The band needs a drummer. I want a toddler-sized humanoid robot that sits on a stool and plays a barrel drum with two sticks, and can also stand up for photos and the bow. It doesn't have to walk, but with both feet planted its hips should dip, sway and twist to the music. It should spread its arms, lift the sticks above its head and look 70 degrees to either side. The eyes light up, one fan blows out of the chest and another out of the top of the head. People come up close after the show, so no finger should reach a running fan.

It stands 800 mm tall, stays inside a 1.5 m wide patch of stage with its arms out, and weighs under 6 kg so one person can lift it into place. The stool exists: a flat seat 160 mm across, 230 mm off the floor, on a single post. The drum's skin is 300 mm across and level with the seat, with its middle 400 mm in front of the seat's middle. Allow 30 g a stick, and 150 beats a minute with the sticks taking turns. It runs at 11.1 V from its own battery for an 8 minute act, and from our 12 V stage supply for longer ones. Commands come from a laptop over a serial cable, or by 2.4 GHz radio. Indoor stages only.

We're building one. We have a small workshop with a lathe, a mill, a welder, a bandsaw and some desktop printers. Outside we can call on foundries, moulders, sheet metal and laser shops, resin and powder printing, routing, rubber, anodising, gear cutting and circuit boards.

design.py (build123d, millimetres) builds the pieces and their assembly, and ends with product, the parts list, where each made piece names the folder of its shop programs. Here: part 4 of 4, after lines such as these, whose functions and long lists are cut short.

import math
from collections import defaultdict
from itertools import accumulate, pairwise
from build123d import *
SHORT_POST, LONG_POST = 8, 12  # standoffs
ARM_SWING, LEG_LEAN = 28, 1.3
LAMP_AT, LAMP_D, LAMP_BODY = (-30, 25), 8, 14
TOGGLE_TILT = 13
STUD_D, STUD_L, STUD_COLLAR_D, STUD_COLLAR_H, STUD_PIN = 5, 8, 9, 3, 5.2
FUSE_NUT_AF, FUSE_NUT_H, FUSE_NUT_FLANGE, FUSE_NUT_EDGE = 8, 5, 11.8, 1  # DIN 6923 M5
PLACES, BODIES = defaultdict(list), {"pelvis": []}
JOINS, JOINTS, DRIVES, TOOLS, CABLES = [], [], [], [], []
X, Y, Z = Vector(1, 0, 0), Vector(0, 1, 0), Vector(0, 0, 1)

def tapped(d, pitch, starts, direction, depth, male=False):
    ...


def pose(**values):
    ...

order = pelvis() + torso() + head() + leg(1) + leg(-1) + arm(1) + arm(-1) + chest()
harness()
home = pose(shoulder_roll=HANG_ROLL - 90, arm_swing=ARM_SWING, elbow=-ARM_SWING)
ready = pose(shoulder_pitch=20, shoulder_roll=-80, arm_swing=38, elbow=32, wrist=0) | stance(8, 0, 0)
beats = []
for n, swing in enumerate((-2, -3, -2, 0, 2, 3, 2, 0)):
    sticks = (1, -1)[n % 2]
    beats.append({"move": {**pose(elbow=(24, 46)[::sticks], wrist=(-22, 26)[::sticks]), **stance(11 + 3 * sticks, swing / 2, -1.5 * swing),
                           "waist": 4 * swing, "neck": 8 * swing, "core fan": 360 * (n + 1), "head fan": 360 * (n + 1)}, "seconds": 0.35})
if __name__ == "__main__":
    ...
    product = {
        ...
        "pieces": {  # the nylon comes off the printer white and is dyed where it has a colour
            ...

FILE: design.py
            "Pilot lamp": {"bought": "panel indicator lamp 8 mm, LED, 12 V DC 0.2 W, blue", "material": "brass", "finish": "#8cc4ec plastic", "grams": 4, "threads": tapped(LAMP_D, 0.75, [(0, 0, 0)], -Z, LAMP_BODY, True)},
            "Pilot lamp nut": {"bought": "ISO4035 M8x0.75"},
            "Serial plug": {"bought": "serial cable plug, 3 pins, keyed", "material": "PA6", "finish": "white plastic", "grams": 2},
            "Voltmeter": {"bought": "LED voltmeter module, three red digits, 4.5 to 30 V, 0.2 W", "material": "ABS", "finish": "#4a1010 plastic", "grams": 12},
            "Battery": {"bought": "lithium polymer battery pack 3S, 11.1 V 3000 mAh 30C, with protection board and thermistor, XT60 lead", "material": "lithium polymer", "finish": "#30343c plastic", "grams": 240},
            "Foam pad": {"bought": "self-adhesive foam strip 30 x 7 x 6", "material": "foam", "finish": "black rubber", "grams": 0.1},
            "Screw cover": {"bought": "self-adhesive insulating disc 30 x 1, peels off", "material": "PC", "finish": "black plastic", "grams": 0.8},
            "Pull tab": {"bought": "self-adhesive pull tab 12 x 65", "material": "PET", "finish": "black plastic", "grams": 0.3, "flexible": True},
            "Main fuse": {"bought": "MIDI bolt-down fuse 50 A 32 V, M5 holes at 30 mm", "material": "copper", "finish": "red plastic", "grams": 5},
            "Fuse stud": {"bought": "solder-in board stud M5 x 8, tinned, 70 A, 2.2 N m", "material": "brass", "finish": "tin plated", "grams": 3.2, "threads": tapped(STUD_D, 0.8, [(0, 0, STUD_COLLAR_H)], Z, STUD_L, True)},
            "Fuse nut": {"bought": "serrated flange nut M5, class 8, zinc plated, DIN 6923", "material": "steel, class 8", "finish": "zinc steel", "grams": 2.1, "threads": tapped(STUD_D, 0.8, [(0, 0, 0)], Z, FUSE_NUT_H)},
            "Light fuse": {"bought": "axial fuse 0.5 A fast, 32 V DC, breaks 300 A, in a shrink sleeve 6 x 4.5 x 16", "material": "ceramic", "finish": "black plastic", "grams": 0.4},
            "Controller": {"bought": "serial servo controller module, 36 servos, 6 to 15 V, 1 W", "material": "FR4", "finish": "green plastic", "grams": 13},
            "Receiver": {"bought": "radio receiver module 2.4 GHz, frequency hopping, 5 V 0.2 W", "material": "ABS", "finish": "black plastic", "grams": 6},
            "Grommet": {"bought": "rubber grommet for a 16 mm hole, 16 x 12, 2 mm panel", "material": "rubber", "finish": "black rubber", "grams": 1.4, "flexible": True},
            "Flank grommet": {"bought": "rubber grommet for a 35 mm hole, 35 x 28, 2 mm panel", "material": "rubber", "finish": "black rubber", "grams": 5.3, "flexible": True},
            "Head grommet": {"bought": "rubber grommet for a 12 mm hole, 12 x 8, 3 mm panel", "material": "rubber", "finish": "black rubber", "grams": 1, "flexible": True},
            "Cable tie": {"bought": "cable tie 2.5 x 100, nylon, 80 N", "material": "pa66", "finish": "white plastic", "grams": 0.3, "flexible": True},
            "Stick sleeve": {"bought": "silicone sleeve 17.5 x 21 x 9", "material": "silicone", "finish": "clear", "grams": 1},
            "Rod spacer": {"bought": "silicone sleeve 5.5 x 14 x 5", "material": "silicone", "finish": "clear", "grams": 0.7},
            "Light rod": {"bought": "LED light rod 6 x 134, 12 V 0.7 W", "material": "acrylic", "finish": "#d8dce8 plastic", "grams": 5},
            "Lashes": {"bought": "false eyelash strip", "material": "PBT", "finish": "black plastic", "grams": 0.1},
            "Glasses": {"bought": "round novelty glasses without lenses", "material": "PC", "finish": "black plastic", "grams": 9},
            "Standoff 8": {"bought": "hexagon standoff M3 x 8, female-female", "material": "brass", "finish": "nickel plated", "grams": 1.4, "threads": tapped(3, 0.5, [(0, 0, 0)], Z, SHORT_POST)},
            "Standoff 12": {"bought": "hexagon standoff M3 x 12, female-female", "material": "brass", "finish": "nickel plated", "grams": 2.1, "threads": tapped(3, 0.5, [(0, 0, 0)], Z, LONG_POST)},
            "Crown washer": {"bought": "nylon washer 2.2 x 9 x 1", "material": "PA6", "finish": "clear", "grams": 0.07},
            "Insert": {"bought": "INSERT M3x4"},
            **{f"Screw {size}": {"bought": f"ISO7045 {size}"} for size in ("M2x4", "M2x5", "M2x6", "M2x8", "M2x10", "M2x12", "M3x5", "M3x6", "M3x8", "M3x20", "M3x25", "M4x35")},
            **{f"Tapping screw {length}": {"bought": f"TAPPING 2.2x{length}"} for length in (6.5, 8)},
            "Nut M2": {"bought": "ISO4032 M2"},
            "Lock nut M3": {"bought": "ISO10511 M3"},
            "Lock nut M4": {"bought": "ISO10511 M4"},
        },
        "bodies": BODIES,
        "joins": JOINS,  # machine screws without a lock nut are set with a threadlocker that suits plastics; only their threads are listed
        "joints": JOINTS,
        "drives": DRIVES,
        "tools": TOOLS,
        # Supply: the 3S pack (11.1 V, 12.6 V charged, 90 A), or for a long act a 12 V stage supply in its place, plugs into the XT60 socket (60 A) at the back.
        #   It runs through a 50 A bolt-down fuse under a lid beside the socket and 6 mm2 leads to the 50 A main switch, which cuts every drive.
        # Servo rail: 11.1 V behind the main switch, with a clamp diode for the servos' braking; 13 A mean in play, 37 A with all 24 at their lasting torque.
        #   Each servo has its driver and potentiometer inside, no brake, and takes 1.5 A at its lasting torque and 3 A at stall.
        #   Each limb has a three-core trunk (signal, supply, ground; 1 mm2, 19 A) from an MR30 socket (15 A, 30 A peak) behind a resettable fuse:
        #   a leg's 6 servos take 9 A (18 A stalled; the fuse holds 9 A), an arm's 5 take 7.5 A (15 A; it holds 8 A).
        #   Each servo has a short 22 AWG lead of its own spliced onto the trunk, so its 3 A plug carries no other's current.
        #   Each stick's light rod (0.06 A) hangs on a 26 AWG pair (2 A) behind a 0.5 A fuse of its own at the trunk's end.
        #   Waist and neck have a 22 AWG lead and a 2 A resettable fuse each. The splices are crimped and sleeved; only their cores are drawn
        # Auxiliary rail: 11.1 V behind a 1 A resettable fuse, with a lead each to the controller, the voltmeter and the pilot lamp.
        # Fan rail: 11.1 V, 0.3 A from the auxiliary rail through the effect switch; a MOSFET on the power board switches each fan's two-core lead.
        # Logic rail: 5 V, 2 A from the power board's converter, for its processor, the low-battery buzzer, the core board and the two eye boards (three-core leads).
        # The controller drives the bus through the power board; it feeds and reads the receiver, and takes the band's commands from the serial plug.
        # Leads end in keyed plugs at the boards too, a different plug for each rail and pin order; only the servos' plugs are drawn
        "cables": CABLES,
        "order": order,
        "show": [{"move": {"main switch": TOGGLE_TILT, "effect switch": TOGGLE_TILT}, "seconds": 0.2}, {"light": True, "seconds": 0.2},
                 {"move": home, "seconds": 1}, {"move": ready, "seconds": 0.8}, *beats,
                 {"move": pose(shoulder_pitch=130, shoulder_roll=-60, arm_swing=ARM_SWING, elbow=0, wrist=0), "seconds": 1.2},
                 {"move": pose(shoulder_pitch=0, shoulder_roll=0, arm_swing=0, hip_pitch=0, knee=0, ankle_pitch=0), "seconds": 1.2}],
        "spec": {"grams": 4000, "size": [1280, None, 800], "volts": 11.1},
    }
